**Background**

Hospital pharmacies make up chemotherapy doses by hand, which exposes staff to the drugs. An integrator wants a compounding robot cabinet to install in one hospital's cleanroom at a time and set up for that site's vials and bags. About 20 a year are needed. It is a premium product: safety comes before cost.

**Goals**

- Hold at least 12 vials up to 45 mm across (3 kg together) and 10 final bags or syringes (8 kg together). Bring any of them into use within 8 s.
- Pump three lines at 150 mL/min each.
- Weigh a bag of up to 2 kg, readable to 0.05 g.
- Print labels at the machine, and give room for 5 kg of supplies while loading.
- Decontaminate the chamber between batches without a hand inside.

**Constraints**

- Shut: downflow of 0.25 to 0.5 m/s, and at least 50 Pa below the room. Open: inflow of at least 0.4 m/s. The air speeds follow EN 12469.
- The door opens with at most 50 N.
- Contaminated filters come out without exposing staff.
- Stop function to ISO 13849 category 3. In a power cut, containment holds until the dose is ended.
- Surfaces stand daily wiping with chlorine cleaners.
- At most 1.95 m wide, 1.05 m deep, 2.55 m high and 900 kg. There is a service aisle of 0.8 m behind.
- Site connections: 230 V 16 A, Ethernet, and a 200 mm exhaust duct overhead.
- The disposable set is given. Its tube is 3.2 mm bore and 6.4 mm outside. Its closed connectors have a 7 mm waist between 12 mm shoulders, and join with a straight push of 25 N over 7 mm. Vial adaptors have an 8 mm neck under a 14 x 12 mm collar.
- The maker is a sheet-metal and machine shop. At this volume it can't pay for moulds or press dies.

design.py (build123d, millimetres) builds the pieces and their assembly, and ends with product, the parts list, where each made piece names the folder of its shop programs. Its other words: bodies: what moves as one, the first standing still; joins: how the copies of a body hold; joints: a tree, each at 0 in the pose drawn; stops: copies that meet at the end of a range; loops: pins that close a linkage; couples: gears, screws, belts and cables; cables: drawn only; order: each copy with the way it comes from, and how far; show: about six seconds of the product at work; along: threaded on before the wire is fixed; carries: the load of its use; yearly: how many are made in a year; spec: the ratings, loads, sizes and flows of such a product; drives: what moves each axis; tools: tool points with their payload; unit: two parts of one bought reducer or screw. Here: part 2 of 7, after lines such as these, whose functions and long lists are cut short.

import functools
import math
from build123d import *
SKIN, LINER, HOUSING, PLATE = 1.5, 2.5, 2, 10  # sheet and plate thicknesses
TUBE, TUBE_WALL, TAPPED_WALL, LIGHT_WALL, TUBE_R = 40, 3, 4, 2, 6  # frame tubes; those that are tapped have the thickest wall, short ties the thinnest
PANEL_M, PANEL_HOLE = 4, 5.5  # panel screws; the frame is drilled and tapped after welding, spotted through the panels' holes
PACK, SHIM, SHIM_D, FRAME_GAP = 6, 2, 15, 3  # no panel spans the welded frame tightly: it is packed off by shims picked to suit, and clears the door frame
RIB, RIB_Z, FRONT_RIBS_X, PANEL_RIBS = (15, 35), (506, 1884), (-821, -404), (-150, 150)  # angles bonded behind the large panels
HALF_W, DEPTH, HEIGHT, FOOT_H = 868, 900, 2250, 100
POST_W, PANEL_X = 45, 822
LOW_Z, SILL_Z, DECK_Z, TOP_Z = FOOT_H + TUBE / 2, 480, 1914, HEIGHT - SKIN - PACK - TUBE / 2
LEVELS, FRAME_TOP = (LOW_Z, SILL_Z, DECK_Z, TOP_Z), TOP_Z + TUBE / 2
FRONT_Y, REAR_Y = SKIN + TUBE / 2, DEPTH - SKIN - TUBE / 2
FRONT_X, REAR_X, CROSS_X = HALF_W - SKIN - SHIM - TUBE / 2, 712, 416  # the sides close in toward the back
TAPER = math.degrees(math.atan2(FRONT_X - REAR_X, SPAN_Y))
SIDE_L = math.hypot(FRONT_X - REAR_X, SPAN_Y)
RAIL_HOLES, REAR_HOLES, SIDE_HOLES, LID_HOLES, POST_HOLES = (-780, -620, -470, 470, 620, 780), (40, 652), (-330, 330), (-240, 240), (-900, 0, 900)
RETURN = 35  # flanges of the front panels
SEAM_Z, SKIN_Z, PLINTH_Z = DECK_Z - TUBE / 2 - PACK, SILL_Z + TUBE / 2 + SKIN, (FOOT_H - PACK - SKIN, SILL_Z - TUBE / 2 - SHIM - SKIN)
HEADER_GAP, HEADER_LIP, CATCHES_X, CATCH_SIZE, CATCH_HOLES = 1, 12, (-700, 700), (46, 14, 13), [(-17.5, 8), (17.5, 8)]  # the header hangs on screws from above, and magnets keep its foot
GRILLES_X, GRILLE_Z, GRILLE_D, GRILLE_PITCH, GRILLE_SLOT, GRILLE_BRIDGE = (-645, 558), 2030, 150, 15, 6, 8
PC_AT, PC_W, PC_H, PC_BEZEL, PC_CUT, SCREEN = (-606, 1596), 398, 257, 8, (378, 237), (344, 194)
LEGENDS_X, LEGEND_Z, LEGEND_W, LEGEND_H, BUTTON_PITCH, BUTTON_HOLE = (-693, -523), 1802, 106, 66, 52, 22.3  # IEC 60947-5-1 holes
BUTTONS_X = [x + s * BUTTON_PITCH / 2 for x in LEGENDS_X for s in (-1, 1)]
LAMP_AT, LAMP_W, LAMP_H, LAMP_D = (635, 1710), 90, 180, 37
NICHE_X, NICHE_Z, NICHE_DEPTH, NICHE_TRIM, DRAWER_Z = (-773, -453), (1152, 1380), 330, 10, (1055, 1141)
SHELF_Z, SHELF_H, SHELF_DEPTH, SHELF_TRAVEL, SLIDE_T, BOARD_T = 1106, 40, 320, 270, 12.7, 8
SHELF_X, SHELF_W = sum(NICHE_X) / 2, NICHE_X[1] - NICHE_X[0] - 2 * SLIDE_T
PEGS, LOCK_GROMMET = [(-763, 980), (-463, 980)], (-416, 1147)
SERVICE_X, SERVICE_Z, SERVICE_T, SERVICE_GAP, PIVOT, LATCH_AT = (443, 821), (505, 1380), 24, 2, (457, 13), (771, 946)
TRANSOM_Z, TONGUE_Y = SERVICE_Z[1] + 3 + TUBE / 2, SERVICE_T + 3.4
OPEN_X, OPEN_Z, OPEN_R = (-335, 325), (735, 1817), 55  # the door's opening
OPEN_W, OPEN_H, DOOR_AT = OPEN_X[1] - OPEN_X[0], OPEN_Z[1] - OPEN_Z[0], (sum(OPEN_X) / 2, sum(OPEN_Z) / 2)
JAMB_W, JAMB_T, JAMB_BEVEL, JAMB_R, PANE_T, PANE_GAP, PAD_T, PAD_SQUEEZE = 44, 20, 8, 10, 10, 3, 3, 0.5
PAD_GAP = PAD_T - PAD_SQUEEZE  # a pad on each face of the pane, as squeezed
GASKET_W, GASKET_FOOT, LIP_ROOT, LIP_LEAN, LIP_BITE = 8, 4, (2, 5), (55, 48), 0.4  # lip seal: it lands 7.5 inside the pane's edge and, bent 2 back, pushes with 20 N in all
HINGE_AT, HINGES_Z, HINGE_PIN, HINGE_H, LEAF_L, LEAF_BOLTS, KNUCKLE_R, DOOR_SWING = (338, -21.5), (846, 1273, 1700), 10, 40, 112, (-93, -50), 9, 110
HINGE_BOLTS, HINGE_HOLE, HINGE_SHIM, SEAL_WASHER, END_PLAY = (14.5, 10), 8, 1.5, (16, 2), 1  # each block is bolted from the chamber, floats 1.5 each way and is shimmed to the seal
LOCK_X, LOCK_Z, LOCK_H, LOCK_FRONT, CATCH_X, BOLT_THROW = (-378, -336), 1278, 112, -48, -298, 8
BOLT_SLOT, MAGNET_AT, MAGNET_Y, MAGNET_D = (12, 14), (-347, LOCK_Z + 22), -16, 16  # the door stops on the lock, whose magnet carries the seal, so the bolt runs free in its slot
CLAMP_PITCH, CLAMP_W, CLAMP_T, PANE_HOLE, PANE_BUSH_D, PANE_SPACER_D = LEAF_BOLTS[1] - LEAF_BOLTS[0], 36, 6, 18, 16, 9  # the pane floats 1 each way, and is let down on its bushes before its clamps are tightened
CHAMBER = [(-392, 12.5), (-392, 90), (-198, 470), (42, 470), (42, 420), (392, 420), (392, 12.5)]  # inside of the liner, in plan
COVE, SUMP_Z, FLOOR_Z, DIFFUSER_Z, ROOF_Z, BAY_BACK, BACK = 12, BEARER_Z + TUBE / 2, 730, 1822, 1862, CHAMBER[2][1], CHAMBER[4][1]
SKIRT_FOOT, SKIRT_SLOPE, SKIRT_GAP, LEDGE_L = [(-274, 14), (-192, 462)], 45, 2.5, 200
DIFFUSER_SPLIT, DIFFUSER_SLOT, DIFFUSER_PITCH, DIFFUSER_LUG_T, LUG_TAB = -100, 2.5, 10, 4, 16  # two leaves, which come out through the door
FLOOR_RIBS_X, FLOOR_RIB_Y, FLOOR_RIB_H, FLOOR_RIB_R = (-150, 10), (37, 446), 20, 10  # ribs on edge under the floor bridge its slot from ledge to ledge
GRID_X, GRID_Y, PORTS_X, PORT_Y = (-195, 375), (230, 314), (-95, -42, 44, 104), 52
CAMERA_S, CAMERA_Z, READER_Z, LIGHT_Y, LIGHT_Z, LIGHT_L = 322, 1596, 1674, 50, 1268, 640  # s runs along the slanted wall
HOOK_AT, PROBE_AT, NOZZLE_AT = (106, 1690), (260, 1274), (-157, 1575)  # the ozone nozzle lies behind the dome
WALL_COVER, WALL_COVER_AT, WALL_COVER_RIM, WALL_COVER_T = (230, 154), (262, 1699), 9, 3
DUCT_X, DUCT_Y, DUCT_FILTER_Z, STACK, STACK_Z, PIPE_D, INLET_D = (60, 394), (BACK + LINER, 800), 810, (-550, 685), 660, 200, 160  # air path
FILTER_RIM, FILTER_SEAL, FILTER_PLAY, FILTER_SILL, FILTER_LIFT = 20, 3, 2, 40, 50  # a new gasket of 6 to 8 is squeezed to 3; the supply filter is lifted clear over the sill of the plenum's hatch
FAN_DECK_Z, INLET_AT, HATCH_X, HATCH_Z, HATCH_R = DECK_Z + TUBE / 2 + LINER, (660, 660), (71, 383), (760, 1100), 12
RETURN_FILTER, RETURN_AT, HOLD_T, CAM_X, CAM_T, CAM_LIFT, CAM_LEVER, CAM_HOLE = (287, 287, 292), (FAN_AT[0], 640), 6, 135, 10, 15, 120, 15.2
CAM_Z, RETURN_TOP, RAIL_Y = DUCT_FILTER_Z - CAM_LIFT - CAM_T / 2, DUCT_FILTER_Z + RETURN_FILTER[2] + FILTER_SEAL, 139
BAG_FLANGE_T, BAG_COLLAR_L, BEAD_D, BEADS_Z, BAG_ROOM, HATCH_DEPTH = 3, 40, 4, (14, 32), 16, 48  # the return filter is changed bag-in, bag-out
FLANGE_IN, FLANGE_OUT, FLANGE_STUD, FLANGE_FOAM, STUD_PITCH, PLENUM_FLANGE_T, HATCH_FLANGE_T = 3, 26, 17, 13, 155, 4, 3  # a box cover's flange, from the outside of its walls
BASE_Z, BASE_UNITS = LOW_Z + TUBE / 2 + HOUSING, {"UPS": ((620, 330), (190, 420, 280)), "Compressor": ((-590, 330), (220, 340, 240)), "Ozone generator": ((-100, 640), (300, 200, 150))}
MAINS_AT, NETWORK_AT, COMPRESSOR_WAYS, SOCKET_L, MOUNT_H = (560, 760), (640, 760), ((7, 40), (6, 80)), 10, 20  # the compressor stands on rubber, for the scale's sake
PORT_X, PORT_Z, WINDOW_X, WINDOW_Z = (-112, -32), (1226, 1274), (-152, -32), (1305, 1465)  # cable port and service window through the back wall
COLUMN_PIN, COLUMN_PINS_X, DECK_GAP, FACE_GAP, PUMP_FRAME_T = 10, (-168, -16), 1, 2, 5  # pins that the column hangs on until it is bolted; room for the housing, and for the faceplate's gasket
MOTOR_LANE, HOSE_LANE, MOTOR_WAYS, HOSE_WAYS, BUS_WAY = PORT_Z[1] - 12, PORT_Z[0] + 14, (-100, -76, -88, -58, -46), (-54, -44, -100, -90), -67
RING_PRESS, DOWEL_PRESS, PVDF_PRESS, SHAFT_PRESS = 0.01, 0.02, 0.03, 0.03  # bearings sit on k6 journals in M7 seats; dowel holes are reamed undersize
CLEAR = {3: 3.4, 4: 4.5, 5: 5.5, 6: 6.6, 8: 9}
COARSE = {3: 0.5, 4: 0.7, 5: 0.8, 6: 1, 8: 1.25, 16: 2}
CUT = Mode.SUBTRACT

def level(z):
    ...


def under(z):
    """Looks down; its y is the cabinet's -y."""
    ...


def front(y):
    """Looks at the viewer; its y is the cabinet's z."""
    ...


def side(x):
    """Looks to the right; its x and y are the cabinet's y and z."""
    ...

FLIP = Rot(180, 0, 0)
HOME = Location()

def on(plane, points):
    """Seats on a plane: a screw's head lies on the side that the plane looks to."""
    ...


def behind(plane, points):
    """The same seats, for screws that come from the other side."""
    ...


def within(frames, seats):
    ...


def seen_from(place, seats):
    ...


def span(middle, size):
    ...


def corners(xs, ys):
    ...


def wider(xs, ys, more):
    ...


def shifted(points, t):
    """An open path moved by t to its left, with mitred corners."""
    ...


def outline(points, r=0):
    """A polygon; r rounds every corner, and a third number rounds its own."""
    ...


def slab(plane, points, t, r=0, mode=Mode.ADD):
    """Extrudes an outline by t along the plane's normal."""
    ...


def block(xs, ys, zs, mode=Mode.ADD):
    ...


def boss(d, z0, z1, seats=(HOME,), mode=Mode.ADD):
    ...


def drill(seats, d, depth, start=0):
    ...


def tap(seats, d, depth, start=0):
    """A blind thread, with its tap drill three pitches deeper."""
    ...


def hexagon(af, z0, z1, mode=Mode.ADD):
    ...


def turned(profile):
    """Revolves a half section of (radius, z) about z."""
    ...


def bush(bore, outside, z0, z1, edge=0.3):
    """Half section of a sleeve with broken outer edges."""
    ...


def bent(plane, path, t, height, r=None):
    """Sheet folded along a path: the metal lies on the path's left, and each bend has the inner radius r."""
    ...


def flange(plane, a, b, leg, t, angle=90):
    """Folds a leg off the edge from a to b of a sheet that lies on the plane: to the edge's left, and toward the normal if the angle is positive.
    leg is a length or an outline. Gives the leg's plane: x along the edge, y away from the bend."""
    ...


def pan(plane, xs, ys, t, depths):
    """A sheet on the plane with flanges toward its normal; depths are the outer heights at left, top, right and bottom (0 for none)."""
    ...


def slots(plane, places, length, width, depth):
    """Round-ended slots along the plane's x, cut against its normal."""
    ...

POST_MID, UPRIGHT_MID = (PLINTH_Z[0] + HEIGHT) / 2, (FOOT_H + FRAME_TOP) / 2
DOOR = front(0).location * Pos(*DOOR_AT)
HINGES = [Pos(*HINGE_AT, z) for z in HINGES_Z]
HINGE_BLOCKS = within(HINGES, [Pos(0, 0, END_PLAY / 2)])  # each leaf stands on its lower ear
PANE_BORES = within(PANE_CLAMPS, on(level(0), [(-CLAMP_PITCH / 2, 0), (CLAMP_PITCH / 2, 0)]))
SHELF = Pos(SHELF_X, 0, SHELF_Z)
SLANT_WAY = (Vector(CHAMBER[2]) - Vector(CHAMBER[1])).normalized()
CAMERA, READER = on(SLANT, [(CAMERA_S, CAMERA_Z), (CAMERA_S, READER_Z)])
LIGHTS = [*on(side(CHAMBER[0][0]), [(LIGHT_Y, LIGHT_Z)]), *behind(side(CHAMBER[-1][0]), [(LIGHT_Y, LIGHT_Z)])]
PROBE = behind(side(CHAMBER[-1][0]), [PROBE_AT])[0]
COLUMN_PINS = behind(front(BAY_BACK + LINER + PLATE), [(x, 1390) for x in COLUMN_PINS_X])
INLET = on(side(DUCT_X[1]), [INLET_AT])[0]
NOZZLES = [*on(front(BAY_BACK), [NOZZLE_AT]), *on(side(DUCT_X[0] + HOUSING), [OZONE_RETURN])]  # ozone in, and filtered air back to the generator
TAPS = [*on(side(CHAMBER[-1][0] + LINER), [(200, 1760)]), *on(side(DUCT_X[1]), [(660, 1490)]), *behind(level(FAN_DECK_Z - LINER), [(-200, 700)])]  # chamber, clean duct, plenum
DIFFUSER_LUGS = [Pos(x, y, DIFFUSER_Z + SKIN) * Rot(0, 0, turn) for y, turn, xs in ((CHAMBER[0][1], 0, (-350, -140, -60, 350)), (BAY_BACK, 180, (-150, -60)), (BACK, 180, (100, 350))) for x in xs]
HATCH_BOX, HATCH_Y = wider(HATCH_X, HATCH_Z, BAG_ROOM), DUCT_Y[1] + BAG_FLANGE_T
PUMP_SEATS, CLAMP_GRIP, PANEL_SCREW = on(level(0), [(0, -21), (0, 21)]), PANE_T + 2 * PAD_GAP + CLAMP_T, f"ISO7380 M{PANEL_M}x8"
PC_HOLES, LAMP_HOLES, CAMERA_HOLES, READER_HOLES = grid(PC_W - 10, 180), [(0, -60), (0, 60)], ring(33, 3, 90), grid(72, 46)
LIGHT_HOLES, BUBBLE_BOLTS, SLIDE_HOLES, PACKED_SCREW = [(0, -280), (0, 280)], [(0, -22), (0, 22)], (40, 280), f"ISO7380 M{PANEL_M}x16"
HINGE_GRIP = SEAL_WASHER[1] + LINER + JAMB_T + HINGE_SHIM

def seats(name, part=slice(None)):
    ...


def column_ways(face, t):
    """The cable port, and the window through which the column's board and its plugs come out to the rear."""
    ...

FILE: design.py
def plan(y0, y1, inset):
    """The cabinet's outline between two depths, inset from the side rails' outer faces."""
    half = [FRONT_X + TUBE / 2 - inset - (y - FRONT_Y - TUBE / 2) * math.tan(math.radians(TAPER)) for y in (y0, y1)]
    return [(-half[0], y0), (half[0], y0), (half[1], y1), (-half[1], y1)]


def make_base_plate():
    with BuildPart() as plate:
        slab(level(BASE_Z - HOUSING), plan(FRONT_Y + TUBE / 2 + 1, REAR_Y - TUBE / 2 - 1, 4), HOUSING, 3)
        drill(seats("Base screw"), PANEL_HOLE, HOUSING)
        drill(seats("Unit screw") + seats("Mount screw"), CLEAR[5], HOUSING)
        drill([Pos(*MAINS_AT, BASE_Z), Pos(*NETWORK_AT, BASE_Z)], 20.5, HOUSING)
        for x in (-780, 770):  # air for the bays
            slots(level(BASE_Z), [(x * 0.78, y) for y in range(570, 700, 20)], 120, 8, HOUSING)
    return plate.part


# ======================================================================== skins
def inward(y):
    """Looks into the cabinet; its x and y are the cabinet's z and x."""
    return Plane((0, y, 0), (0, 0, 1), (0, 1, 0))


def door_frame(gap):
    """The door frame's outline, so much further out."""
    return corners(*wider(OPEN_X, OPEN_Z, JAMB_W + gap))


def make_front_skin():
    notch = (SERVICE_X[0] - SERVICE_GAP, SERVICE_Z[1] + SERVICE_GAP)
    z0, z1, foot_end = SKIN_Z + 2 * SKIN, SEAM_Z - 2 * SKIN, CROSS_X - TUBE / 2 - 2
    with BuildPart() as skin:
        slab(front(SKIN), [(-PANEL_X, z0), (notch[0], z0), notch, (PANEL_X, notch[1]), (PANEL_X, z1), (-PANEL_X, z1)], SKIN)
        flange(inward(0), (z1, PANEL_X), (z1, -PANEL_X), RETURN - 2 * SKIN, SKIN)
        flange(inward(0), (z0, -PANEL_X), (z0, foot_end), RETURN - 2 * SKIN, SKIN)
        slab(front(SKIN), door_frame(FRAME_GAP), SKIN, JAMB_R + FRAME_GAP, CUT)
        for xs, zs in ((span(PC_AT[0], PC_CUT[0]), span(PC_AT[1], PC_CUT[1])), (NICHE_X, NICHE_Z), (NICHE_X, DRAWER_Z)):
            slab(front(SKIN), corners(xs, zs), SKIN, mode=CUT)
        drill(on(front(0), [(x, LEGEND_Z) for x in BUTTONS_X]), BUTTON_HOLE, SKIN)
        drill(on(front(0), [LAMP_AT, LOCK_GROMMET]), 12, SKIN)
        drill(seats("Skin screw"), PANEL_HOLE, SKIN)
        drill(seats("Panel screw"), CLEAR[3], SKIN)
        drill(seats("Lamp screw") + seats("Peg screw"), CLEAR[4], SKIN)
    return skin.part


def make_frame_seal():
    """Sealant in the gap between the skin and the door frame."""
    with BuildPart() as bead:
        slab(front(SKIN), door_frame(FRAME_GAP), SKIN, JAMB_R + FRAME_GAP)
        slab(front(SKIN), door_frame(0), SKIN, JAMB_R, CUT)
    return bead.part


def make_drip_strip():
    with BuildPart() as strip:
        slab(level(0), corners((SERVICE_X[0] - 5 - PANEL_X, 0), (0, 10)), 3, 1)
    return strip.part


def make_header():
    with BuildPart() as header:
        pan(inward(0), (SEAM_Z + HEADER_GAP, HEIGHT), (-PANEL_X, PANEL_X), SKIN, (HEADER_LIP, 0, RETURN, 0))
        for row in range(-4, 5):  # the grilles: nine rows of slots, the middle three with a bridge
            z, chord = row * GRILLE_PITCH, 2 * round(math.sqrt((GRILLE_D / 2) ** 2 - (row * GRILLE_PITCH) ** 2))
            length = (chord - GRILLE_BRIDGE) / 2 if abs(row) < 2 else chord
            slots(front(0), [(x + dx, GRILLE_Z + z) for x in GRILLES_X for dx in sorted({(length - chord) / 2, (chord - length) / 2})], length, GRILLE_SLOT, SKIN)
        drill(seats("Header screw"), PANEL_HOLE, SKIN)
    return header.part


def make_header_magnet():
    length, depth, height = CATCH_SIZE
    with BuildPart() as catch:
        slab(level(0), corners(span(0, length), (0.8, depth)), 3, 3)
        block(span(0, 24), (0.8, depth), (0, height))
        block(span(0, 20), (0, 1), span(height / 2, 9))  # the magnet's poles
        slots(Plane((0, 0, 3), (0, 1, 0), (0, 0, 1)), [(7.4, x) for x, _ in CATCH_HOLES], 6, 3.5, 3)
    return catch.part


def make_sill():
    with BuildPart() as sill:
        pan(inward(0), (PLINTH_Z[1], SKIN_Z), (-PANEL_X, PANEL_X), SKIN, (RETURN, 0, RETURN, 0))
        block(span(CROSS_X, TUBE + 2), (0, RETURN), (SKIN_Z - 2 * SKIN, SKIN_Z), CUT)  # round the mullion
        drill(seats("Skin screw", slice(6, None)) + seats("Plinth screw", slice(6)), PANEL_HOLE, 2 * SKIN)
        drill([Pos(*PIVOT, SKIN_Z)], CLEAR[6], SKIN)
    return sill.part


def make_plinth():
    with BuildPart() as plinth:
        pan(inward(0), PLINTH_Z, (-PANEL_X, PANEL_X), SKIN, (RETURN, 0, RETURN, 0))
        drill(seats("Plinth screw"), PANEL_HOLE, SKIN)
    return plinth.part


def make_edge_post():
    with BuildPart() as post:
        bent(level(PLINTH_Z[0] - POST_MID), [(-POST_W, 0), (0, 0), (0, TUBE + 1)], SKIN, HEIGHT - PLINTH_Z[0])
        drill(on(side(0), [(FRONT_Y, z) for z in POST_HOLES]), PANEL_HOLE, SKIN)
    return post.part


def make_side_panel():
    with BuildPart() as panel:
        slab(front(0), corners(span(0, SIDE_L - 10), (FOOT_H, FRAME_TOP - SHIM)), SKIN, 2)
        drill(on(front(-SKIN), [(s, z) for s in SIDE_HOLES for z in LEVELS]), PANEL_HOLE, SKIN)
    return panel.part


def make_rear_panel():
    with BuildPart() as panel:
        slab(front(0), corners(span(0, REAR_X - TUBE / 2 - 2), (FOOT_H, FRAME_TOP - SHIM)), SKIN, 2)
        drill(on(front(-SKIN), [(x - sum(REAR_HOLES) / 2, z) for x in REAR_HOLES for z in LEVELS]), PANEL_HOLE, SKIN)
    return panel.part


def make_rib():
    with BuildPart() as rib:
        bent(level(RIB_Z[0]), [(0, RIB[1]), (0, 0), (RIB[0], 0)], HOUSING, RIB_Z[1] - RIB_Z[0])
    return rib.part


def make_roof():
    with BuildPart() as roof:
        slab(level(FRAME_TOP), plan(TUBE + 2, DEPTH, -1), SKIN, 3)
        drill(seats("Roof screw"), PANEL_HOLE, SKIN)
        drill([Pos(*STACK, FRAME_TOP + SKIN)], PIPE_D + 2 * FRAME_GAP, SKIN)
    return roof.part


def make_service_door():
    with BuildPart() as door:
        pan(inward(0), SERVICE_Z, SERVICE_X, SKIN, [SERVICE_T] * 4)
        drill([Pos(*PIVOT, SERVICE_Z[1])], 5.3, SERVICE_Z[1] - SERVICE_Z[0])
        drill(on(front(0), [LATCH_AT]), 50.5, SKIN)
    return door.part


PIVOT_WASHER = bush(5.3, 16, 0, SERVICE_Z[0] - SKIN_Z)


def make_shoulder_screw():  # 5 x 10, M4
    with BuildPart() as pivot:
        turned([(0, -8), (1.5, -8), (2, -7.5), (2, 0), (2.5, 0), (2.5, 10), (4.5, 10), (4.5, 13.6), (4.1, 14), (0, 14)])
        hexagon(2.5, 11.6, 14, CUT)
    return pivot.part


def make_pivot_washer():
    with BuildPart() as washer:
        turned(PIVOT_WASHER)
    return washer.part


def make_latch_cup():
    with BuildPart() as cup:
        turned([(6, -22), (24, -22), (25, -21), (25, 0), (28.5, 0), (28.5, 1.5), (27, 3), (21, 3), (20, -10), (6, -10)])
        block((-2, 12), (-12, 2), (-13.1, -10), CUT)  # its walls end the quarter turn
    return cup.part


def make_latch_grip():
    with BuildPart() as grip:
        boss(11.8, -TONGUE_Y, -9.9)
        block((-4, 4), (-4, 4), (-TONGUE_Y - 2.8, -TONGUE_Y))
        boss(30, -9.9, -6)
        block((0, 10), (-2, 2), (-13, -9.9))
        slab(level(-6), corners((-4, 4), (-15, 15)), 8, 3)
        drill(behind(level(-TONGUE_Y - 3), [(0, 0)]), 5, 12)
    return grip.part


def make_latch_tongue():
    with BuildPart() as tongue:
        slab(level(-TONGUE_Y - 3), corners((-9, 44), (-9, 9)), 3, 6)
        block((-4, 4), (-4, 4), (-TONGUE_Y - 3, -TONGUE_Y), CUT)
    return tongue.part


def make_latch_nut():
    with BuildPart() as nut:
        turned(bush(50, 62, -6, 0, 0.5))
    return nut.part


# ======================================================================== controls, printer niche and shelf
def make_legend_plate():
    with BuildPart() as plate:
        slab(level(0), corners(span(0, LEGEND_W), span(0, LEGEND_H)), SKIN, 3)
        drill(on(level(SKIN), [(-BUTTON_PITCH / 2, 0), (BUTTON_PITCH / 2, 0)]), BUTTON_HOLE, SKIN)
    return plate.part


def make_stop_collar():
    with BuildPart() as collar:
        turned([(0, -14), (11, -14), (11, 0), (24, 0), (24, 1.5), (15, 3), (14, 13), (0, 13)])
    return collar.part


def make_stop_head():
    with BuildPart() as head:
        turned([(0, 13), (10, 13), (10, 19), (18, 21), (18, 32, 6), (0, 34)])
    return head.part


def make_white_button():
    with BuildPart() as button:
        turned([(0, -14), (11, -14), (11, 0), (14.5, 0), (14.5, 7), (12, 8), (12, 10, 1.5), (0, 10)])
    return button.part


def make_key_switch():
    with BuildPart() as switch:
        turned([(0, -14), (11, -14), (11, 0), (14.5, 0), (14.5, 8), (10, 12), (10, 17), (0, 17)])
        slab(side(-1), [(-4, 17), (4, 17), (11, 26, 3), (11, 41, 6), (-11, 41, 6), (-11, 26, 3)], 2)  # the key, and its spare hanging from it
        slab(side(-3), [(-6, 26, 3), (-6, 42, 3), (-28, 42, 4), (-30, 37), (-54, 37), (-54, 31), (-30, 31), (-28, 26, 4)], 2)
    return switch.part


def make_badge_reader():
    with BuildPart() as reader:
        boss(22, -14, 0)
        slab(level(0), corners((-22, 22), (-23, 23)), 24, 4)
        chamfer(reader.edges().group_by(Axis.Z)[-1], 2)
    return reader.part


def make_contact_block():  # screws on behind each 22 mm control
    with BuildPart() as contacts:
        boss(30, -14, 0)
        block((-15, 15), (-20, 20), (-48, -14))
        drill([HOME], 22, 13)
    return contacts.part


def make_panel_pc():
    with BuildPart() as pc:
        slab(level(0), corners(span(0, PC_W), span(0, PC_H)), PC_BEZEL, 2)
        slab(level(-70), corners(span(0, PC_CUT[0] - 2), span(0, PC_CUT[1] - 2)), 70, 4)
        slab(level(PC_BEZEL - 2), corners(span(0, PC_W - 4), span(0, PC_H - 4)), 2, 1, CUT)
        drill(behind(level(0), PC_HOLES), 3, 5.2)
        for x in range(-150, 151, 30):  # cooling ribs
            block(span(x, 16), (-70, 100), (-70, -62), CUT)
    return pc.part


def make_panel_glass():
    with BuildPart() as glass:
        slab(level(PC_BEZEL - 2), corners(span(0, PC_W - 6), span(0, PC_H - 6)), 2, 1)
        block(span(0, SCREEN[0] + 2), span(2, SCREEN[1] + 2), (PC_BEZEL - 2, PC_BEZEL), CUT)
    return glass.part


def make_panel_display():
    with BuildPart() as display:
        block(span(0, SCREEN[0]), span(2, SCREEN[1]), (PC_BEZEL - 2, PC_BEZEL))
    return display.part


LAMP_TIERS, LAMP_FLUTES, LAMP_FAN = (-32, 0, 32), 13, 108
LAMP_R = ((LAMP_W / 2) ** 2 + (LAMP_D - 8) ** 2) / (2 * (LAMP_D - 8))


def lamp_section(y, height, less=0):
    """The section of the signal lamp's bowed front, at the top of a length of it."""
    with BuildSketch() as bow:
        with BuildLine():
            Polyline((LAMP_W / 2 - less, 8), (LAMP_W / 2 - less, 0), (less - LAMP_W / 2, 0), (less - LAMP_W / 2, 8))
            ThreePointArc((less - LAMP_W / 2, 8), (0, LAMP_D - less), (LAMP_W / 2 - less, 8))
        make_face()
    return front(y + height / 2) * bow.sketch


def make_signal_lamp():
    with BuildPart() as lamp:
        extrude(lamp_section(0, LAMP_H), amount=LAMP_H, dir=(0, -1, 0))
        for y in LAMP_TIERS:
            block(span(0, LAMP_W), span(y, 21), (8, LAMP_D), CUT)
        drill(behind(level(0), LAMP_HOLES), 4, 8)
    return lamp.part


def make_lamp_lens():
    with BuildPart() as lens:
        extrude(lamp_section(0, 21), amount=21, dir=(0, -1, 0))
        block(span(0, LAMP_W), span(0, 21), (0, 8), CUT)
        with Locations(Pos(0, 0, LAMP_D - LAMP_R) * Rot(90, 0, 0)), PolarLocations(LAMP_R + 1, LAMP_FLUTES, 90 - LAMP_FAN / 2, LAMP_FAN, endpoint=True):
            Cylinder(2.2, 21, mode=CUT)
    return lens.part


PEG = [(0, 0), (8, 0), (8, 2.5), (7.5, 3), (4, 3), (4, 20), (6, 20), (6, 23), (5, 24), (0, 24)]


def make_bag_peg():
    with BuildPart() as peg:
        turned(PEG)
        tap([FLIP], 4, 8)
    return peg.part


def make_grommet(hole, wall, bore, ways=((0, 0),)):
    r, lip = hole / 2, min(1.5, hole / 12)
    with BuildPart() as grommet:
        turned([(0, -wall - 2), (r, -wall - 2), (r + lip, -wall), (r, -wall), (r, 0), (r + 2, 0), (r + 1, 3), (0, 3)])
        drill(on(level(3), ways), bore, wall + 5)
    return grommet.part


def make_cable_entry():  # seals the column's port
    with BuildPart() as entry:
        face = front(BAY_BACK + LINER + PLATE)
        slab(face, corners(PORT_X, PORT_Z), PLATE, 10)
        slab(face, corners((PORT_X[0] - 4, PORT_X[1] + 4), (PORT_Z[0] - 4, PORT_Z[1] + 4)), -3, 14)
        for d, xs, z in ((7, MOTOR_WAYS, MOTOR_LANE), (4, HOSE_WAYS, HOSE_LANE), (5, [BUS_WAY], HOSE_LANE)):
            boss(d, -3, PLATE, on(face, [(x, z) for x in xs]), CUT)
    return entry.part


def make_niche_cheek():
    with BuildPart() as cheek:
        slab(side(0), corners((SKIN, NICHE_DEPTH + 5), (DRAWER_Z[0] - 5, NICHE_Z[1] + 5)), HOUSING)
        drill(on(side(HOUSING), [(4 + y, SHELF_Z - SHELF_H / 2) for y in SLIDE_HOLES]), CLEAR[4], HOUSING)
    return cheek.part


NICHE_PORT, NICHE_HOLE, NICHE_WAYS = (-520, 1240), 40, [(-8, -5), (0, 9), (10, -3)]


def make_niche_floor():
    with BuildPart() as floor:
        bent(side(NICHE_X[0]), [(NICHE_DEPTH, NICHE_Z[1]), (NICHE_DEPTH, NICHE_Z[0]), (SKIN, NICHE_Z[0])], SKIN, NICHE_X[1] - NICHE_X[0])
        drill(on(front(NICHE_DEPTH), [NICHE_PORT]), NICHE_HOLE, SKIN)  # for the printer's and the scanner's cables
    return floor.part


def make_shelf_box():
    with BuildPart() as box:
        bent(side(NICHE_X[0]), [(NICHE_DEPTH, NICHE_Z[0] - SKIN), (NICHE_DEPTH, DRAWER_Z[0]), (SKIN, DRAWER_Z[0])], SKIN, NICHE_X[1] - NICHE_X[0])
    return box.part


def make_niche_roof():
    with BuildPart() as roof:
        slab(level(NICHE_Z[1]), corners(NICHE_X, (SKIN, NICHE_DEPTH + 5)), SKIN)
    return roof.part


def make_niche_trim():
    with BuildPart() as trim:
        slab(front(0), corners(*((a - NICHE_TRIM, b + NICHE_TRIM) for a, b in (NICHE_X, NICHE_Z))), SKIN, 2)
        slab(front(0), corners(NICHE_X, NICHE_Z), SKIN, mode=CUT)
    return trim.part


def make_shelf():
    with BuildPart() as shelf:
        pan(under(0), span(0, SHELF_W), (-SHELF_DEPTH, 0), SKIN, (SHELF_H, SHELF_H, SHELF_H, 0))
        slab(front(SKIN), [(-45, -SHELF_H - 1), (45, -SHELF_H - 1), (45, -26, 4), (-45, -26, 4)], SKIN, mode=CUT)  # finger notch
        drill(seen_from(SHELF, seats("Shelf screw")), CLEAR[4], SKIN)
        drill(seen_from(SHELF, seats("Shelf top screw")), CLEAR[3], SKIN)
    return shelf.part


def make_shelf_top():
    with BuildPart() as top:
        slab(level(0), corners(span(0, SHELF_W + 8), (0, SHELF_DEPTH)), BOARD_T, 5)
        drill(seen_from(SHELF, seats("Shelf top screw")), 3, BOARD_T, SKIN)
    return top.part


def make_slide_outer():
    with BuildPart() as rail:
        block((0, SLIDE_T - 1.5), (0, SHELF_DEPTH), (-17.5, 17.5))
        block((4.5, SLIDE_T), (0, SHELF_DEPTH - 4), (-11, 11), CUT)
        block((4.5, 9), (SHELF_DEPTH - 24 - SHELF_TRAVEL, SHELF_DEPTH - 4), (-14, 14), CUT)  # race, whose ends stop the inner rail
        drill(behind(side(0), [(y, 0) for y in SLIDE_HOLES]), 4, 4.5)
    return rail.part


def make_slide_inner():
    with BuildPart() as rail:
        block((4.6, SLIDE_T), (0, SHELF_DEPTH - 4), (-10.9, 10.9))
        block((4.6, 8.9), (SHELF_DEPTH - 24, SHELF_DEPTH - 4), (-13.9, 13.9))
        drill(on(side(SLIDE_T), [(y, 0) for y in SLIDE_HOLES]), 4, 5)
    return rail.part


def make_printer():
    with BuildPart() as printer:
        slab(side(-96), [(0, 0, 12), (254, 0, 12), (254, 155, 45), (30, 155, 30), (0, 115, 30)], 192)
        fillet(printer.faces().filter_by(Axis.X).edges(), 10)
        block((-100, 100), (-1, 255), (71.5, 73.5), CUT)  # the lid's seam, all round
        slab(level(71.5), corners((-94.5, 94.5), (1.5, 252.5)), 2, 8.5)
        block((-60, 60), (-1, 14), (70, 75), CUT)  # label slot
        boss(14, -2, 1.5, on(side(96), [(35, 97)]) + behind(side(-96), [(35, 97)]))  # the lid's catches
        slab(level(150), corners((-12, 12), (48, 62)), 6.5, 6)  # feed button
    return printer.part


def make_scanner():
    with BuildPart() as scanner:
        slab(side(-32), [(0, 0, 6), (70, 0, 6), (85, 30, 10), (60, 62, 12), (0, 62, 6)], 64)
        fillet(scanner.faces().filter_by(Axis.X).edges(), 5)
        slab(side(-17), [(60, 0), (200, 0, 10), (200, 32, 10), (60, 40)], 34)
        slab(front(14), corners((-25, 25), (8, 54)), 14, 8, CUT)  # hood round the window
        slab(level(30), corners((-8, 8), (86, 122)), 13, 6)  # trigger
        slab(front(196), corners((-19, 19), (0, 37)), 22, 9)  # foot of the grip
    return scanner.part


# ======================================================================== door
def jamb(length):
    """One mitred, bevelled bar of the door frame, along x, its inner edge on y = 0."""
    half, leg = length / 2, OPEN_R * (1 - math.sqrt(0.5))
    slab(level(0), [(-half - JAMB_W, JAMB_W), (-half + leg, -leg), (half - leg, -leg), (half + JAMB_W, JAMB_W)], JAMB_T)
    slab(level(0), corners((-half, half), (-3 * OPEN_R, 0)), JAMB_T, OPEN_R, CUT)
    slab(level(0), corners(span(0, length + 2 * JAMB_W), (-OPEN_R, JAMB_W)), JAMB_T, JAMB_R, Mode.INTERSECT)
    slab(side(-length), [(JAMB_W - JAMB_BEVEL, JAMB_T), (JAMB_W, JAMB_T - JAMB_BEVEL), (JAMB_W, JAMB_T)], 2 * length, mode=CUT)


JAMBS = [DOOR * Rot(0, 0, turn) * Pos(0, reach / 2, PANE_T - JAMB_T) for turn, reach in ((0, OPEN_H), (180, OPEN_H), (-90, OPEN_W), (90, OPEN_W))]


def make_door_rail():
    with BuildPart() as rail:
        jamb(OPEN_W)
    return rail.part


def make_hinge_stile():
    with BuildPart() as stile:
        jamb(OPEN_H)
        drill(seen_from(JAMBS[2], seats("Hinge screw")), HINGE_HOLE, HINGE_GRIP)
    return stile.part


def make_lock_stile():
    with BuildPart() as stile:
        jamb(OPEN_H)
        tap(seen_from(JAMBS[3], seats("Lock screw")), 5, 10, 27)
    return stile.part


def make_gasket():
    """As the shut pane bends it. The tapered lip folds inward over its foot, so that closing slides its tip away from the pane's edge."""
    root = PANE_T - JAMB_T + GASKET_FOOT

    def rim(z, inset):
        return level(z) * outline(corners(span(0, OPEN_W - 2 * inset), span(0, OPEN_H - 2 * inset)), OPEN_R - inset)
    with BuildPart() as gasket:
        for inset, lean, mode in zip(LIP_ROOT, LIP_LEAN, (Mode.ADD, CUT)):
            extrude(rim(root, inset), amount=LIP_BITE - root, taper=lean, mode=mode)
        extrude(rim(root, 0), amount=-GASKET_FOOT)
        extrude(rim(root, GASKET_W), amount=-GASKET_FOOT, mode=CUT)
    return gasket.part


def make_pane():
    with BuildPart() as pane:
        slab(level(0), corners(span(0, OPEN_W - 2 * PANE_GAP), span(0, OPEN_H - 2 * PANE_GAP)), PANE_T, OPEN_R - PANE_GAP)
        drill(seen_from(DOOR, PANE_BORES), PANE_HOLE, PANE_T)
    return pane.part


TONGUE_H, BUSH_D, LEAF_FRONT, WEB_X, BLOCK_X = 26, 12, -KNUCKLE_R, 9.3, (-10, 20)
JAW_H = TONGUE_H + 2 + END_PLAY  # between the block's ears
SWING_SIN, SWING_COS = math.sin(math.radians(DOOR_SWING)), math.cos(math.radians(DOOR_SWING))
STOP_FACE = [((KNUCKLE_R - 10 * SWING_COS) / SWING_SIN, -10), (WEB_X, (WEB_X * SWING_SIN - KNUCKLE_R) / SWING_COS)]  # the open leaf lies flat on it, out to 14 from the pin

def make_hinge_block():
    with BuildPart() as hinge:
        slab(level(-HINGE_H / 2), [(BLOCK_X[0], -10, 3), (BLOCK_X[1], -10, 2), (BLOCK_X[1], 10), (BLOCK_X[0], 10)], HINGE_H)
        slab(level(-JAW_H / 2), [(BLOCK_X[0], -10), *STOP_FACE, (WEB_X, 10), (BLOCK_X[0], 10)], JAW_H, mode=CUT)
        drill([Pos(0, 0, HINGE_H / 2)], HINGE_PIN - DOWEL_PRESS, HINGE_H)
        tap(seen_from(HINGE_BLOCKS[0], seats("Hinge screw", slice(2))), 5, 11, HINGE_GRIP)
    return hinge.part


def make_hinge_shim():  # picked from 0.5 to 2.5 thick
    with BuildPart() as shim:
        slab(front(10 + HINGE_SHIM), corners(BLOCK_X, span(0, HINGE_H)), HINGE_SHIM)
        drill(seen_from(HINGE_BLOCKS[0], seats("Hinge screw", slice(2))), CLEAR[5], HINGE_GRIP)
    return shim.part


def make_hinge_leaf():
    with BuildPart() as leaf:
        slab(front(KNUCKLE_R), [(-LEAF_L, -HINGE_H / 2, HINGE_H / 2 - 0.5), (-15.5, -HINGE_H / 2), (-15.5, HINGE_H / 2), (-LEAF_L, HINGE_H / 2, HINGE_H / 2 - 0.5)], KNUCKLE_R - LEAF_FRONT)
        block((-16, 0), (LEAF_FRONT, KNUCKLE_R), span(0, TONGUE_H))  # tongue and knuckle
        boss(2 * KNUCKLE_R, -TONGUE_H / 2, TONGUE_H / 2)
        drill([Pos(0, 0, HINGE_H / 2)], BUSH_D, HINGE_H)
        tap(seen_from(HINGES[0], seats("Pane screw", slice(2))), 6, 12.5, CLAMP_GRIP)
    return leaf.part


BUSH_BORE, BUSH_PRESS = HINGE_PIN + 0.3, 0.08  # pressing it in closes the bore by as much
HINGE_BUSH = [(BUSH_BORE / 2, -10), (BUSH_D / 2 - 0.3, -10), ((BUSH_D + BUSH_PRESS) / 2, -9.5), ((BUSH_D + BUSH_PRESS) / 2, 0), (KNUCKLE_R, 0), (KNUCKLE_R, 1), (BUSH_BORE / 2, 1)]


def make_hinge_bush():
    with BuildPart() as sleeve:
        turned(HINGE_BUSH)
    return sleeve.part


def clamp_plate(t, hole):
    """A round-ended strip with a hole near each end."""
    slab(level(0), corners(span(0, CLAMP_PITCH + CLAMP_W), span(0, CLAMP_W)), t, CLAMP_W / 2 - 0.5)
    drill(on(level(t), [(-CLAMP_PITCH / 2, 0), (CLAMP_PITCH / 2, 0)]), hole, t)


def make_pane_clamp():
    with BuildPart() as clamp:
        clamp_plate(CLAMP_T, CLEAR[6])
    return clamp.part


def make_pane_pad():
    with BuildPart() as pad:
        clamp_plate(PAD_T, PANE_SPACER_D + 0.2)
    return pad.part


PANE_SPACER = bush(6.2, PANE_SPACER_D, -PANE_T - PAD_GAP, PAD_GAP)
PANE_BUSH = bush(PANE_SPACER_D + 0.1, PANE_BUSH_D, 0.1 - PANE_T, -0.1)


def make_pane_spacer():  # the screw is tightened against it, which sets the pads' squeeze
    with BuildPart() as spacer:
        turned(PANE_SPACER)
    return spacer.part


def make_pane_bush():  # keeps the steel off the glass, and bears it if the pads creep
    with BuildPart() as sleeve:
        turned(PANE_BUSH)
    return sleeve.part


LOCK_BOLT, LOCK_MAGNET = on(side(LOCK_X[1]), [(-32, LOCK_Z)]), on(front(MAGNET_Y), [MAGNET_AT])


def make_guard_lock():
    with BuildPart() as lock:
        slab(level(LOCK_Z - LOCK_H / 2), [(LOCK_X[0], LOCK_FRONT, 8), (LOCK_X[1], LOCK_FRONT), (LOCK_X[1], -PANE_T), (LOCK_X[0], -PANE_T)], LOCK_H)
        boss(14, LOCK_Z - LOCK_H / 2 - 30, LOCK_Z, [Pos(LOCK_X[0] + 9, -20, 0)])  # M12 plug
        drill(seats("Lock screw"), CLEAR[5], 27)
        boss(9.5, 0, 12, seats("Lock screw"), CUT)
        drill(LOCK_BOLT, 10.1, 20 + BOLT_THROW)
        block((MAGNET_AT[0] - 12, LOCK_X[1]), (LOCK_FRONT, MAGNET_Y), span(MAGNET_AT[1], 26), CUT)  # mouth for the actuator's tongue
        drill(LOCK_MAGNET, MAGNET_D, 4.5)
    return lock.part


def make_lock_magnet():
    with BuildPart() as magnet:
        boss(MAGNET_D, -4.5, 0)
    return magnet.part


def make_lock_armature():
    with BuildPart() as armature:
        boss(MAGNET_D, 0, 3)
    return armature.part


def make_lock_bolt():
    with BuildPart() as bolt:
        turned([(0, -20), (5, -20), (5, BOLT_THROW - 2), (3.5, BOLT_THROW), (0, BOLT_THROW)])
    return bolt.part


def make_lock_actuator():
    back, right = -PANE_T - PAD_GAP, -275
    with BuildPart() as actuator:
        slab(level(LOCK_Z - LOCK_H / 2), [(LOCK_X[1] + 1, LOCK_FRONT), (right, LOCK_FRONT, 8), (right, back), (LOCK_X[1] + 1, back)], LOCK_H)
        block((MAGNET_AT[0] - 10, LOCK_X[1] + 1), (LOCK_FRONT, MAGNET_Y), span(MAGNET_AT[1], 22))  # tongue
        boss(MAGNET_D, 0, 3, LOCK_MAGNET, CUT)
        slab(front(back), corners((-332, -288), span(LOCK_Z, LOCK_H + 50)), 6, 4)  # foot, with an ear and a screw head above and below
        boss(9, 0, 3, on(front(back - 6), [(CATCH_X, LOCK_Z + k * (LOCK_H / 2 + 15)) for k in (-1, 1)]))
        slab(Plane(LOCK_BOLT[0]), corners(span(0, BOLT_SLOT[0]), span(0, BOLT_SLOT[1])), BOLT_THROW + 1, 5, CUT)
        drill(seats("Pane screw", slice(6, None)), 6, 12.5, CLAMP_GRIP)
        for xs, ys in (((LOCK_X[1], right), (LOCK_FRONT, LOCK_FRONT + 1)), ((right - 1, right), (LOCK_FRONT, back))):  # seam of the top cap
            block(xs, ys, span(LOCK_Z + 40, 1.5), CUT)
        slots(Plane((right, -30, LOCK_Z - 18), (0, 0, 1), (1, 0, 0)), [(0, 0)], 44, 4, 1)
    return actuator.part


# ======================================================================== chamber
PROBE_HOLE, RETURN_X, RETURN_Z, NOZZLE_TAIL, TAP_HOLE = 16, (85, 360), (570, 700), 16, 8.2
GRID_PINS, GRID_PIN, GRID_PIN_DOWN = [(x, y) for x in (GRID_X[0] + 5, 66, GRID_X[1] - 5) for y in (GRID_Y[0] + 5, GRID_Y[1] - 5)], 5, 6.5


def lug_slots(lugs):
    """Each diffuser lug is set by its tab, and welded shut from outside."""
    with Locations(*within(lugs, [Pos(0, -LINER / 2, DIFFUSER_LUG_T / 2)])):
        Box(LUG_TAB + 0.2, LINER, DIFFUSER_LUG_T + 0.2, mode=CUT)


def make_liner():
    with BuildPart() as liner:
        bent(level(SUMP_Z + LINER), CHAMBER, LINER, ROOF_Z - SUMP_Z - LINER, COVE)
        slab(front(BACK + LINER), corners(RETURN_X, RETURN_Z), LINER, 20, CUT)  # to the return duct
        column_ways(front(BAY_BACK + LINER), LINER)
        drill(seats("Column bolt"), CLEAR[8], PLATE + LINER)
        drill([CAMERA], 46, LINER)
        slab(Plane(READER), corners((-30, 30), (-18, 18)), -LINER, 3, CUT)
        drill(seats("Camera screw") + seats("Light screw"), CLEAR[4], LINER)
        drill(seats("Reader screw"), CLEAR[3], LINER)
        drill(LIGHTS, 10, LINER)
        drill(NOZZLES[:1], NOZZLE_TAIL + 0.2, LINER)
        drill(TAPS[:1], TAP_HOLE, LINER)
        drill(COLUMN_PINS, COLUMN_PIN + 1, PLATE + LINER)
        drill([PROBE], PROBE_HOLE + 0.3, LINER)
        drill(on(front(BACK), [HOOK_AT]), 2 * HOOK[3][0] + 0.2, LINER)
        drill(seats("Wall cover screw"), 4, LINER, WALL_COVER_T)
        lug_slots(DIFFUSER_LUGS[4:])
    return liner.part


def make_wall_cover():
    """Blanking plate on the back wall; it and its screws are bedded in sealant, and the screws are tightened to 0.8 N m only."""
    with BuildPart() as cover:
        slab(front(BACK), corners(*map(span, WALL_COVER_AT, WALL_COVER)), WALL_COVER_T, 3)
        drill(seats("Wall cover screw"), CLEAR[4], WALL_COVER_T)
    return cover.part


def make_front_plate():
    x0, x1, z0, z1, corner = OPEN_X[0] + GASKET_W, OPEN_X[1] - GASKET_W, OPEN_Z[0] + GASKET_W, OPEN_Z[1] - GASKET_W, 42
    with BuildPart() as plate:
        face = front(CHAMBER[0][1])
        slab(face, corners((CHAMBER[0][0] - LINER, CHAMBER[-1][0] + LINER), (SUMP_Z, ROOF_Z + LINER)), LINER)
        slab(face, [(x0 + corner, z0), (x1, z0, OPEN_R - GASKET_W), (x1, z1, OPEN_R - GASKET_W), (x0 + corner / 2, z1), (x0, z1 - corner / 2), (x0, z0 + corner)], LINER, mode=CUT)
        drill(seats("Hinge screw"), HINGE_HOLE, HINGE_GRIP)
        lug_slots(DIFFUSER_LUGS[:4])
    return plate.part


def make_sump():
    with BuildPart() as sump:
        slab(level(SUMP_Z), shifted(CHAMBER, LINER), LINER)
    return sump.part


def make_chamber_roof():
    with BuildPart() as roof:
        slab(level(ROOF_Z), shifted(CHAMBER, LINER), LINER)
        slab(level(ROOF_Z), corners(*round_filter(HOUSING - FILTER_RIM)), LINER, mode=CUT)
    return roof.part


def chamber_floor(gap):
    """The chamber in plan, a gap inside its walls and coves."""
    inner = shifted(CHAMBER, -gap)
    return [inner[0], *((*p, COVE + LINER + gap if k == 3 else COVE - gap) for k, p in enumerate(inner[1:-1])), inner[-1]]


def diffuser_leaf(rim, ends, screws):
    """A finely slotted screen; ends gives the first and last x of the row of slots at a depth."""
    slab(level(DIFFUSER_Z), rim, SKIN)
    with BuildSketch(level(DIFFUSER_Z)) as pattern:
        for y in range(40, BAY_BACK - 25, DIFFUSER_PITCH):
            x0, x1 = ends(y)
            count = math.ceil((x1 - x0) / 100)
            with Locations(((x0 + x1) / 2, y)), GridLocations((x1 - x0) / count, 0, count, 1):
                SlotOverall(round((x1 - x0) / count) - 6, DIFFUSER_SLOT)
    extrude(pattern.sketch, amount=SKIN, mode=CUT)
    drill(screws, CLEAR[4], SKIN)


def make_diffuser():
    rim, x, y0 = chamber_floor(1), DIFFUSER_SPLIT + 0.5, CHAMBER[0][1] + 1
    with BuildPart() as diffuser:
        diffuser_leaf([(x, y0), (x, rim[2][1]), *rim[3:-1], (rim[-1][0], y0)], lambda y: (x + 4, CHAMBER[-1 if y < BACK - 25 else 3][0] - 6), [s for s in seats("Diffuser screw") if s.position.X > x])
    return diffuser.part


def make_diffuser_leaf():
    rim, x, y0 = chamber_floor(1), DIFFUSER_SPLIT - 0.5, CHAMBER[0][1] + 1
    with BuildPart() as leaf:
        diffuser_leaf([(rim[0][0], y0), *rim[1:3], (x, rim[2][1]), (x, y0)], lambda y: (CHAMBER[1][0] + 8 + round(max(0, y - CHAMBER[1][1]) * SLANT_WAY.X / SLANT_WAY.Y), x - 4),
                      [s for s in seats("Diffuser screw") if s.position.X < x])
    return leaf.part


def make_diffuser_lug():
    with BuildPart() as lug:
        slab(level(0), [(-12, 0), (12, 0), (12, 22, 4), (-12, 22, 4)], DIFFUSER_LUG_T)
        block(span(0, LUG_TAB), (-LINER, 0), (0, DIFFUSER_LUG_T))
        drill([Pos(0, 13, DIFFUSER_LUG_T)], 4, DIFFUSER_LUG_T)
    return lug.part


def make_ledge():  # carries the floor
    with BuildPart() as ledge:
        slab(level(-LINER), corners(span(0, LEDGE_L), (0, 20)), LINER)
    return ledge.part


def make_floor():
    rim = chamber_floor(1.5)
    with BuildPart() as floor:
        slab(level(FLOOR_Z - LINER), [SKIRT_FOOT[0], SKIRT_FOOT[1], (SKIRT_FOOT[1][0] + 10, rim[3][1]), *rim[3:-1], (rim[-1][0], SKIRT_FOOT[0][1])], LINER)
        slab(level(FLOOR_Z - LINER), corners((GRID_X[0] + 8, GRID_X[1] - 8), (GRID_Y[0] + 8, GRID_Y[1] - 8)), LINER, 5, CUT)
        for x, y in GRID_PINS:  # a notch for each pin of the grid
            slab(level(FLOOR_Z - LINER), corners(span(x + 3 * ((x < GRID_X[0] + 8) - (x > GRID_X[1] - 8)), 12), span(y + math.copysign(3, sum(GRID_Y) / 2 - y), 12)), LINER, 2, CUT)
        drill(on(level(FLOOR_Z), [(x, PORT_Y) for x in PORTS_X]), 12.2, LINER)
    return floor.part


def make_floor_rib():
    (y0, y1), foot = FLOOR_RIB_Y, -FLOOR_RIB_H
    with BuildPart() as rib:
        slab(side(-LINER / 2), [(y0, 0), (y0, foot, FLOOR_RIB_R), (y1, foot, FLOOR_RIB_R), (y1, 0)], LINER)
    return rib.part


SKIRT_WAY = (Vector(SKIRT_FOOT[1]) - Vector(SKIRT_FOOT[0])).normalized()
SKIRT = Plane((*SKIRT_FOOT[0], FLOOR_Z), SKIRT_WAY, (0, 0, 1)).location * Pos(0, SKIRT_GAP, 0) * Rot(SKIRT_SLOPE, 0, 0)


def make_floor_skirt():
    """Leads spills from the left wall onto the floor."""
    flat = Plane((*SKIRT_FOOT[0], 0), SKIRT_WAY, (0, 0, 1)).location * Pos(0, SKIRT_GAP, 0)
    wall = [(flat.inverse() * Pos(*p)).position for p in ((CHAMBER[0][0], SKIRT_FOOT[0][1]), CHAMBER[1], tuple(Vector(CHAMBER[1]) + SLANT_WAY * 385)[:2])]
    edge = [(p.X, p.Y / math.cos(math.radians(SKIRT_SLOPE))) for p in wall]
    with BuildPart() as skirt:
        slab(level(0), [(1, 0), (edge[2][0], 0), *edge[::-1]], LINER)
    return skirt.part


def make_floor_grid():
    with BuildPart() as strip:
        slab(level(0), corners(GRID_X, GRID_Y), SKIN, 3)
        slots(level(SKIN), [(GRID_X[0] + 36 + 43 * i + 21 * (j % 2), GRID_Y[0] + 16 + 13 * j) for i in range(12) for j in range(5)], 38, 9, SKIN)
        drill(on(level(SKIN), GRID_PINS), GRID_PIN + 0.1, SKIN)
    return strip.part


PORT = [(0, -LINER), (5.7, -LINER), (6, -2.2), (6, 0), (21, 0), (21, 10), (18, 17), (11, 22), (5, 23), (5, 27), (8, 27), (8, 33), (7, 34), (0, 34)]
NOZZLE = [(0, -16), (NOZZLE_TAIL / 2 - 0.5, -16), (NOZZLE_TAIL / 2, -15.5), (NOZZLE_TAIL / 2, 0), (15, 0), (15, 5), (12, 6), (12, 26), (8, 32), (0, 32)]
NOZZLE_BORE, NOZZLE_M = 4, 10  # M10 x 1 for the hose fitting
HOOK = [(0, -LINER), (3.7, -LINER), (4, -2.2), (4, 0), (8, 0), (8, 2), (4, 2), (4, 30), (7, 30), (7, 33.5), (5.5, 35), (0, 35)]
PRESSURE_TAP = [(0, -HOUSING), (3.7, -HOUSING), (4, -1.7), (4, 0), (7, 0), (7, 19.5), (6.5, 20), (0, 20)]  # its thread lies clear of the weld's heat


def make_floor_port():
    with BuildPart() as port:
        turned(PORT)
    return port.part


def make_ozone_nozzle():
    with BuildPart() as nozzle:
        turned(NOZZLE)
        drill([Pos(0, 0, NOZZLE[-1][1])], NOZZLE_BORE, NOZZLE[-1][1] - NOZZLE[0][1])
        for d, depth in ((NOZZLE_M, 10), (NOZZLE_M - 1, 13)):
            drill([Pos(0, 0, NOZZLE[0][1]) * FLIP], d, depth)
    return nozzle.part


def make_ozone_fitting():
    with BuildPart() as fitting:
        boss(NOZZLE_M, -8, 0)
        hexagon(14, 0, 6)
        boss(12, 6, 8)
        hexagon(14, 8, 20)
        drill([Pos(0, 0, 20)], 6, 28)
    return fitting.part


def make_pressure_tap():
    with BuildPart() as nipple:
        turned(PRESSURE_TAP)
        for d, depth in ((5, 6), (5 - COARSE[5], PRESSURE_TAP[-1][1] + HOUSING)):
            drill([Pos(0, 0, PRESSURE_TAP[-1][1])], d, depth)
    return nipple.part


def make_bag_hook():
    with BuildPart() as hook:
        turned(HOOK)
    return hook.part


def make_camera():  # its snout is kept short so that 52 mm vials pass it
    with BuildPart() as camera:
        turned([(0, -60), (22.5, -60), (22.5, 0), (41, 0), (41, 7), (39, 9), (27, 10), (27, 17), (24, 20), (16, 20), (16, 14), (0, 14)])
        drill(behind(level(0), CAMERA_HOLES), 4, 7)
    return camera.part


def make_camera_lens():
    with BuildPart() as lens:
        boss(32, 14, 17)
    return lens.part


def make_code_reader():
    with BuildPart() as reader:
        slab(level(0), corners((-42, 42), (-29, 29)), 6, 4)
        slab(level(-45), corners((-29.5, 29.5), (-17.5, 17.5)), 45, 3)
        block((-27, 27), (-16, 16), (3, 6), CUT)
        drill(behind(level(0), READER_HOLES), 3, 5)
        boss(6, 6, 7.5, on(level(0), [*READER_HOLES, *((0, y) for _, y in READER_HOLES[:2])]))  # screw heads
    return reader.part


def make_reader_window():
    with BuildPart() as window:
        block((-27, 27), (-16, 16), (3, 5))
    return window.part


def make_light_strip():
    with BuildPart() as strip:
        slab(front(LIGHT_L / 2), [(-10, 0), (10, 0), (10, 22, 9), (-10, 22, 9)], LIGHT_L)
        drill(behind(level(0), LIGHT_HOLES), 4, 7)
    return strip.part


def make_air_probe():
    with BuildPart() as probe:
        turned([(0, -22), (PROBE_HOLE / 2, -22), (PROBE_HOLE / 2, 0), (12, 0), (12, 8), (9, 10), (9, 62, 3), (0, 62)])
    return probe.part


def make_thin_nut(d, af, h):
    with BuildPart() as nut:
        hexagon(af, -h, 0)
        drill([HOME], d, h)
    return nut.part


# ======================================================================== air path
# Plenum > supply filter > diffuser > chamber > floor grid > sump > duct foot > return filter > supply fan: 490 m3/h, or 0.45 m/s down the chamber.
# The exhaust fan draws 100 m3/h from the duct foot, and room air takes its place there through the inlet filter, which drops 150 Pa.
# The floor gives back 75, so the chamber stands 75 Pa below the room however the other filters load; the PLC trims it by the fans' speeds.
# Door open: the chamber's pressure always governs the exhaust fan. Before the lock lets go it is eased to 15 Pa below the room, with the inlet damper open, so that a hand can pull the pane off its seal.
# When the door's contact opens, the inlet damper shuts, the supply fan idles at 100 m3/h and the exhaust fan runs up to 1000 m3/h against 730 Pa
# (floor 370, filter 200, catalyst and pipes 160), so room air comes in over the door's 0.67 m2 at 0.41 m/s.
# As the door closes, the rising suction slows the fan and opens the inlet damper. Once it is shut, the downflow purges the chamber before a batch starts.
# For the ozone cycle the inlet damper shuts, the generator circulates the duct's air, and the exhaust draws only the leakage through its catalyst.
DUCT_Z = (SUMP_Z + HOUSING, DECK_Z + TUBE / 2)


def make_duct_front():
    with BuildPart() as wall:
        bent(level(DUCT_Z[0]), [(DUCT_X[0] + HOUSING, DUCT_Y[0]), (DUCT_X[1], DUCT_Y[0]), (DUCT_X[1], DUCT_Y[1] - HOUSING)], HOUSING, DUCT_Z[1] - DUCT_Z[0])
        slab(front(DUCT_Y[0] + HOUSING), corners(RETURN_X, RETURN_Z), HOUSING, 20, CUT)
        drill([INLET], INLET_D - 4, HOUSING)
        drill(TAPS[1:2], TAP_HOLE, HOUSING)
    return wall.part


def make_duct_back():
    with BuildPart() as wall:
        bent(level(DUCT_Z[0]), [(DUCT_X[1], DUCT_Y[1]), (DUCT_X[0], DUCT_Y[1]), (DUCT_X[0], DUCT_Y[0])], HOUSING, DUCT_Z[1] - DUCT_Z[0])
        slab(front(DUCT_Y[1]), corners(HATCH_X, HATCH_Z), HOUSING, HATCH_R, CUT)
        drill(behind(side(DUCT_X[0]), [(STACK[1], STACK_Z)]), PIPE_D - 4, HOUSING)
        drill(NOZZLES[1:], NOZZLE_TAIL + 0.2, HOUSING)
    return wall.part


def make_duct_floor():
    with BuildPart() as floor:
        slab(level(SUMP_Z), corners(DUCT_X, DUCT_Y), HOUSING)
    return floor.part


def make_filter_shelf():
    """The return filter is pressed up against it, so that its gasket is never dragged and its dust stays below."""
    rim = corners((DUCT_X[0] + HOUSING, DUCT_X[1] - HOUSING), (DUCT_Y[0] + HOUSING, DUCT_Y[1] - HOUSING))
    with BuildPart() as shelf:
        slab(level(RETURN_TOP), [(*p, HOUSING * (k % 2)) for k, p in enumerate(rim)], HOLD_T)
        slab(level(RETURN_TOP), corners(*(span(at, size - 2 * FILTER_RIM) for at, size in zip(RETURN_AT, RETURN_FILTER))), HOLD_T, 10, CUT)
    return shelf.part


def make_filter_rail():
    """Crosses the duct. Two bear the cams, which go in upright through their keyholes; a third stops the filter."""
    rise = math.sqrt((CAM_HOLE / 2) ** 2 - (CAM_T / 2) ** 2) - CAM_T / 2  # a cam's square neck lies at the bottom of its hole
    with BuildPart() as rail:
        slab(front(HOLD_T / 2), corners(span(0, DUCT_X[1] - DUCT_X[0] - 2 * HOUSING), (-24, CAM_T / 2 - 1)), HOLD_T)
        drill(on(front(-HOLD_T / 2), [(-CAM_X, rise), (CAM_X, rise)]), CAM_HOLE, HOLD_T)
    return rail.part


def make_filter_cam():
    """A flat bar with a lever in the hatch's mouth, worked through the bag. Lying flat it is the filter's runner; a quarter turn lifts the filter
    onto its seat and ends past centre, on the bar's square edge."""
    neck, top, end, lever = CAM_T / 2, CAM_T / 2 + CAM_LIFT, RAIL_Y - HOLD_T / 2 - 2, (RAIL_Y + 11, RAIL_Y + 33)
    with BuildPart() as cam:
        slab(side(-neck), [(-RAIL_Y - 5, -neck), (RAIL_Y + 4, -neck), (RAIL_Y + 4, -12), (lever[1], -12, 5), (lever[1], CAM_LEVER, 10), (lever[0], CAM_LEVER, 10), (lever[0], neck),
                           (end, neck), (end, top, 4), (-end, top, 4), (-end, neck), (-RAIL_Y - 5, neck)], CAM_T)
    return cam.part


def make_bag_flange():
    with BuildPart() as plate:
        slab(front(HATCH_Y), corners(*wider(*HATCH_BOX, FLANGE_OUT)), BAG_FLANGE_T, 8)
        slab(front(HATCH_Y), corners(HATCH_X, HATCH_Z), BAG_FLANGE_T, HATCH_R, CUT)
    return plate.part
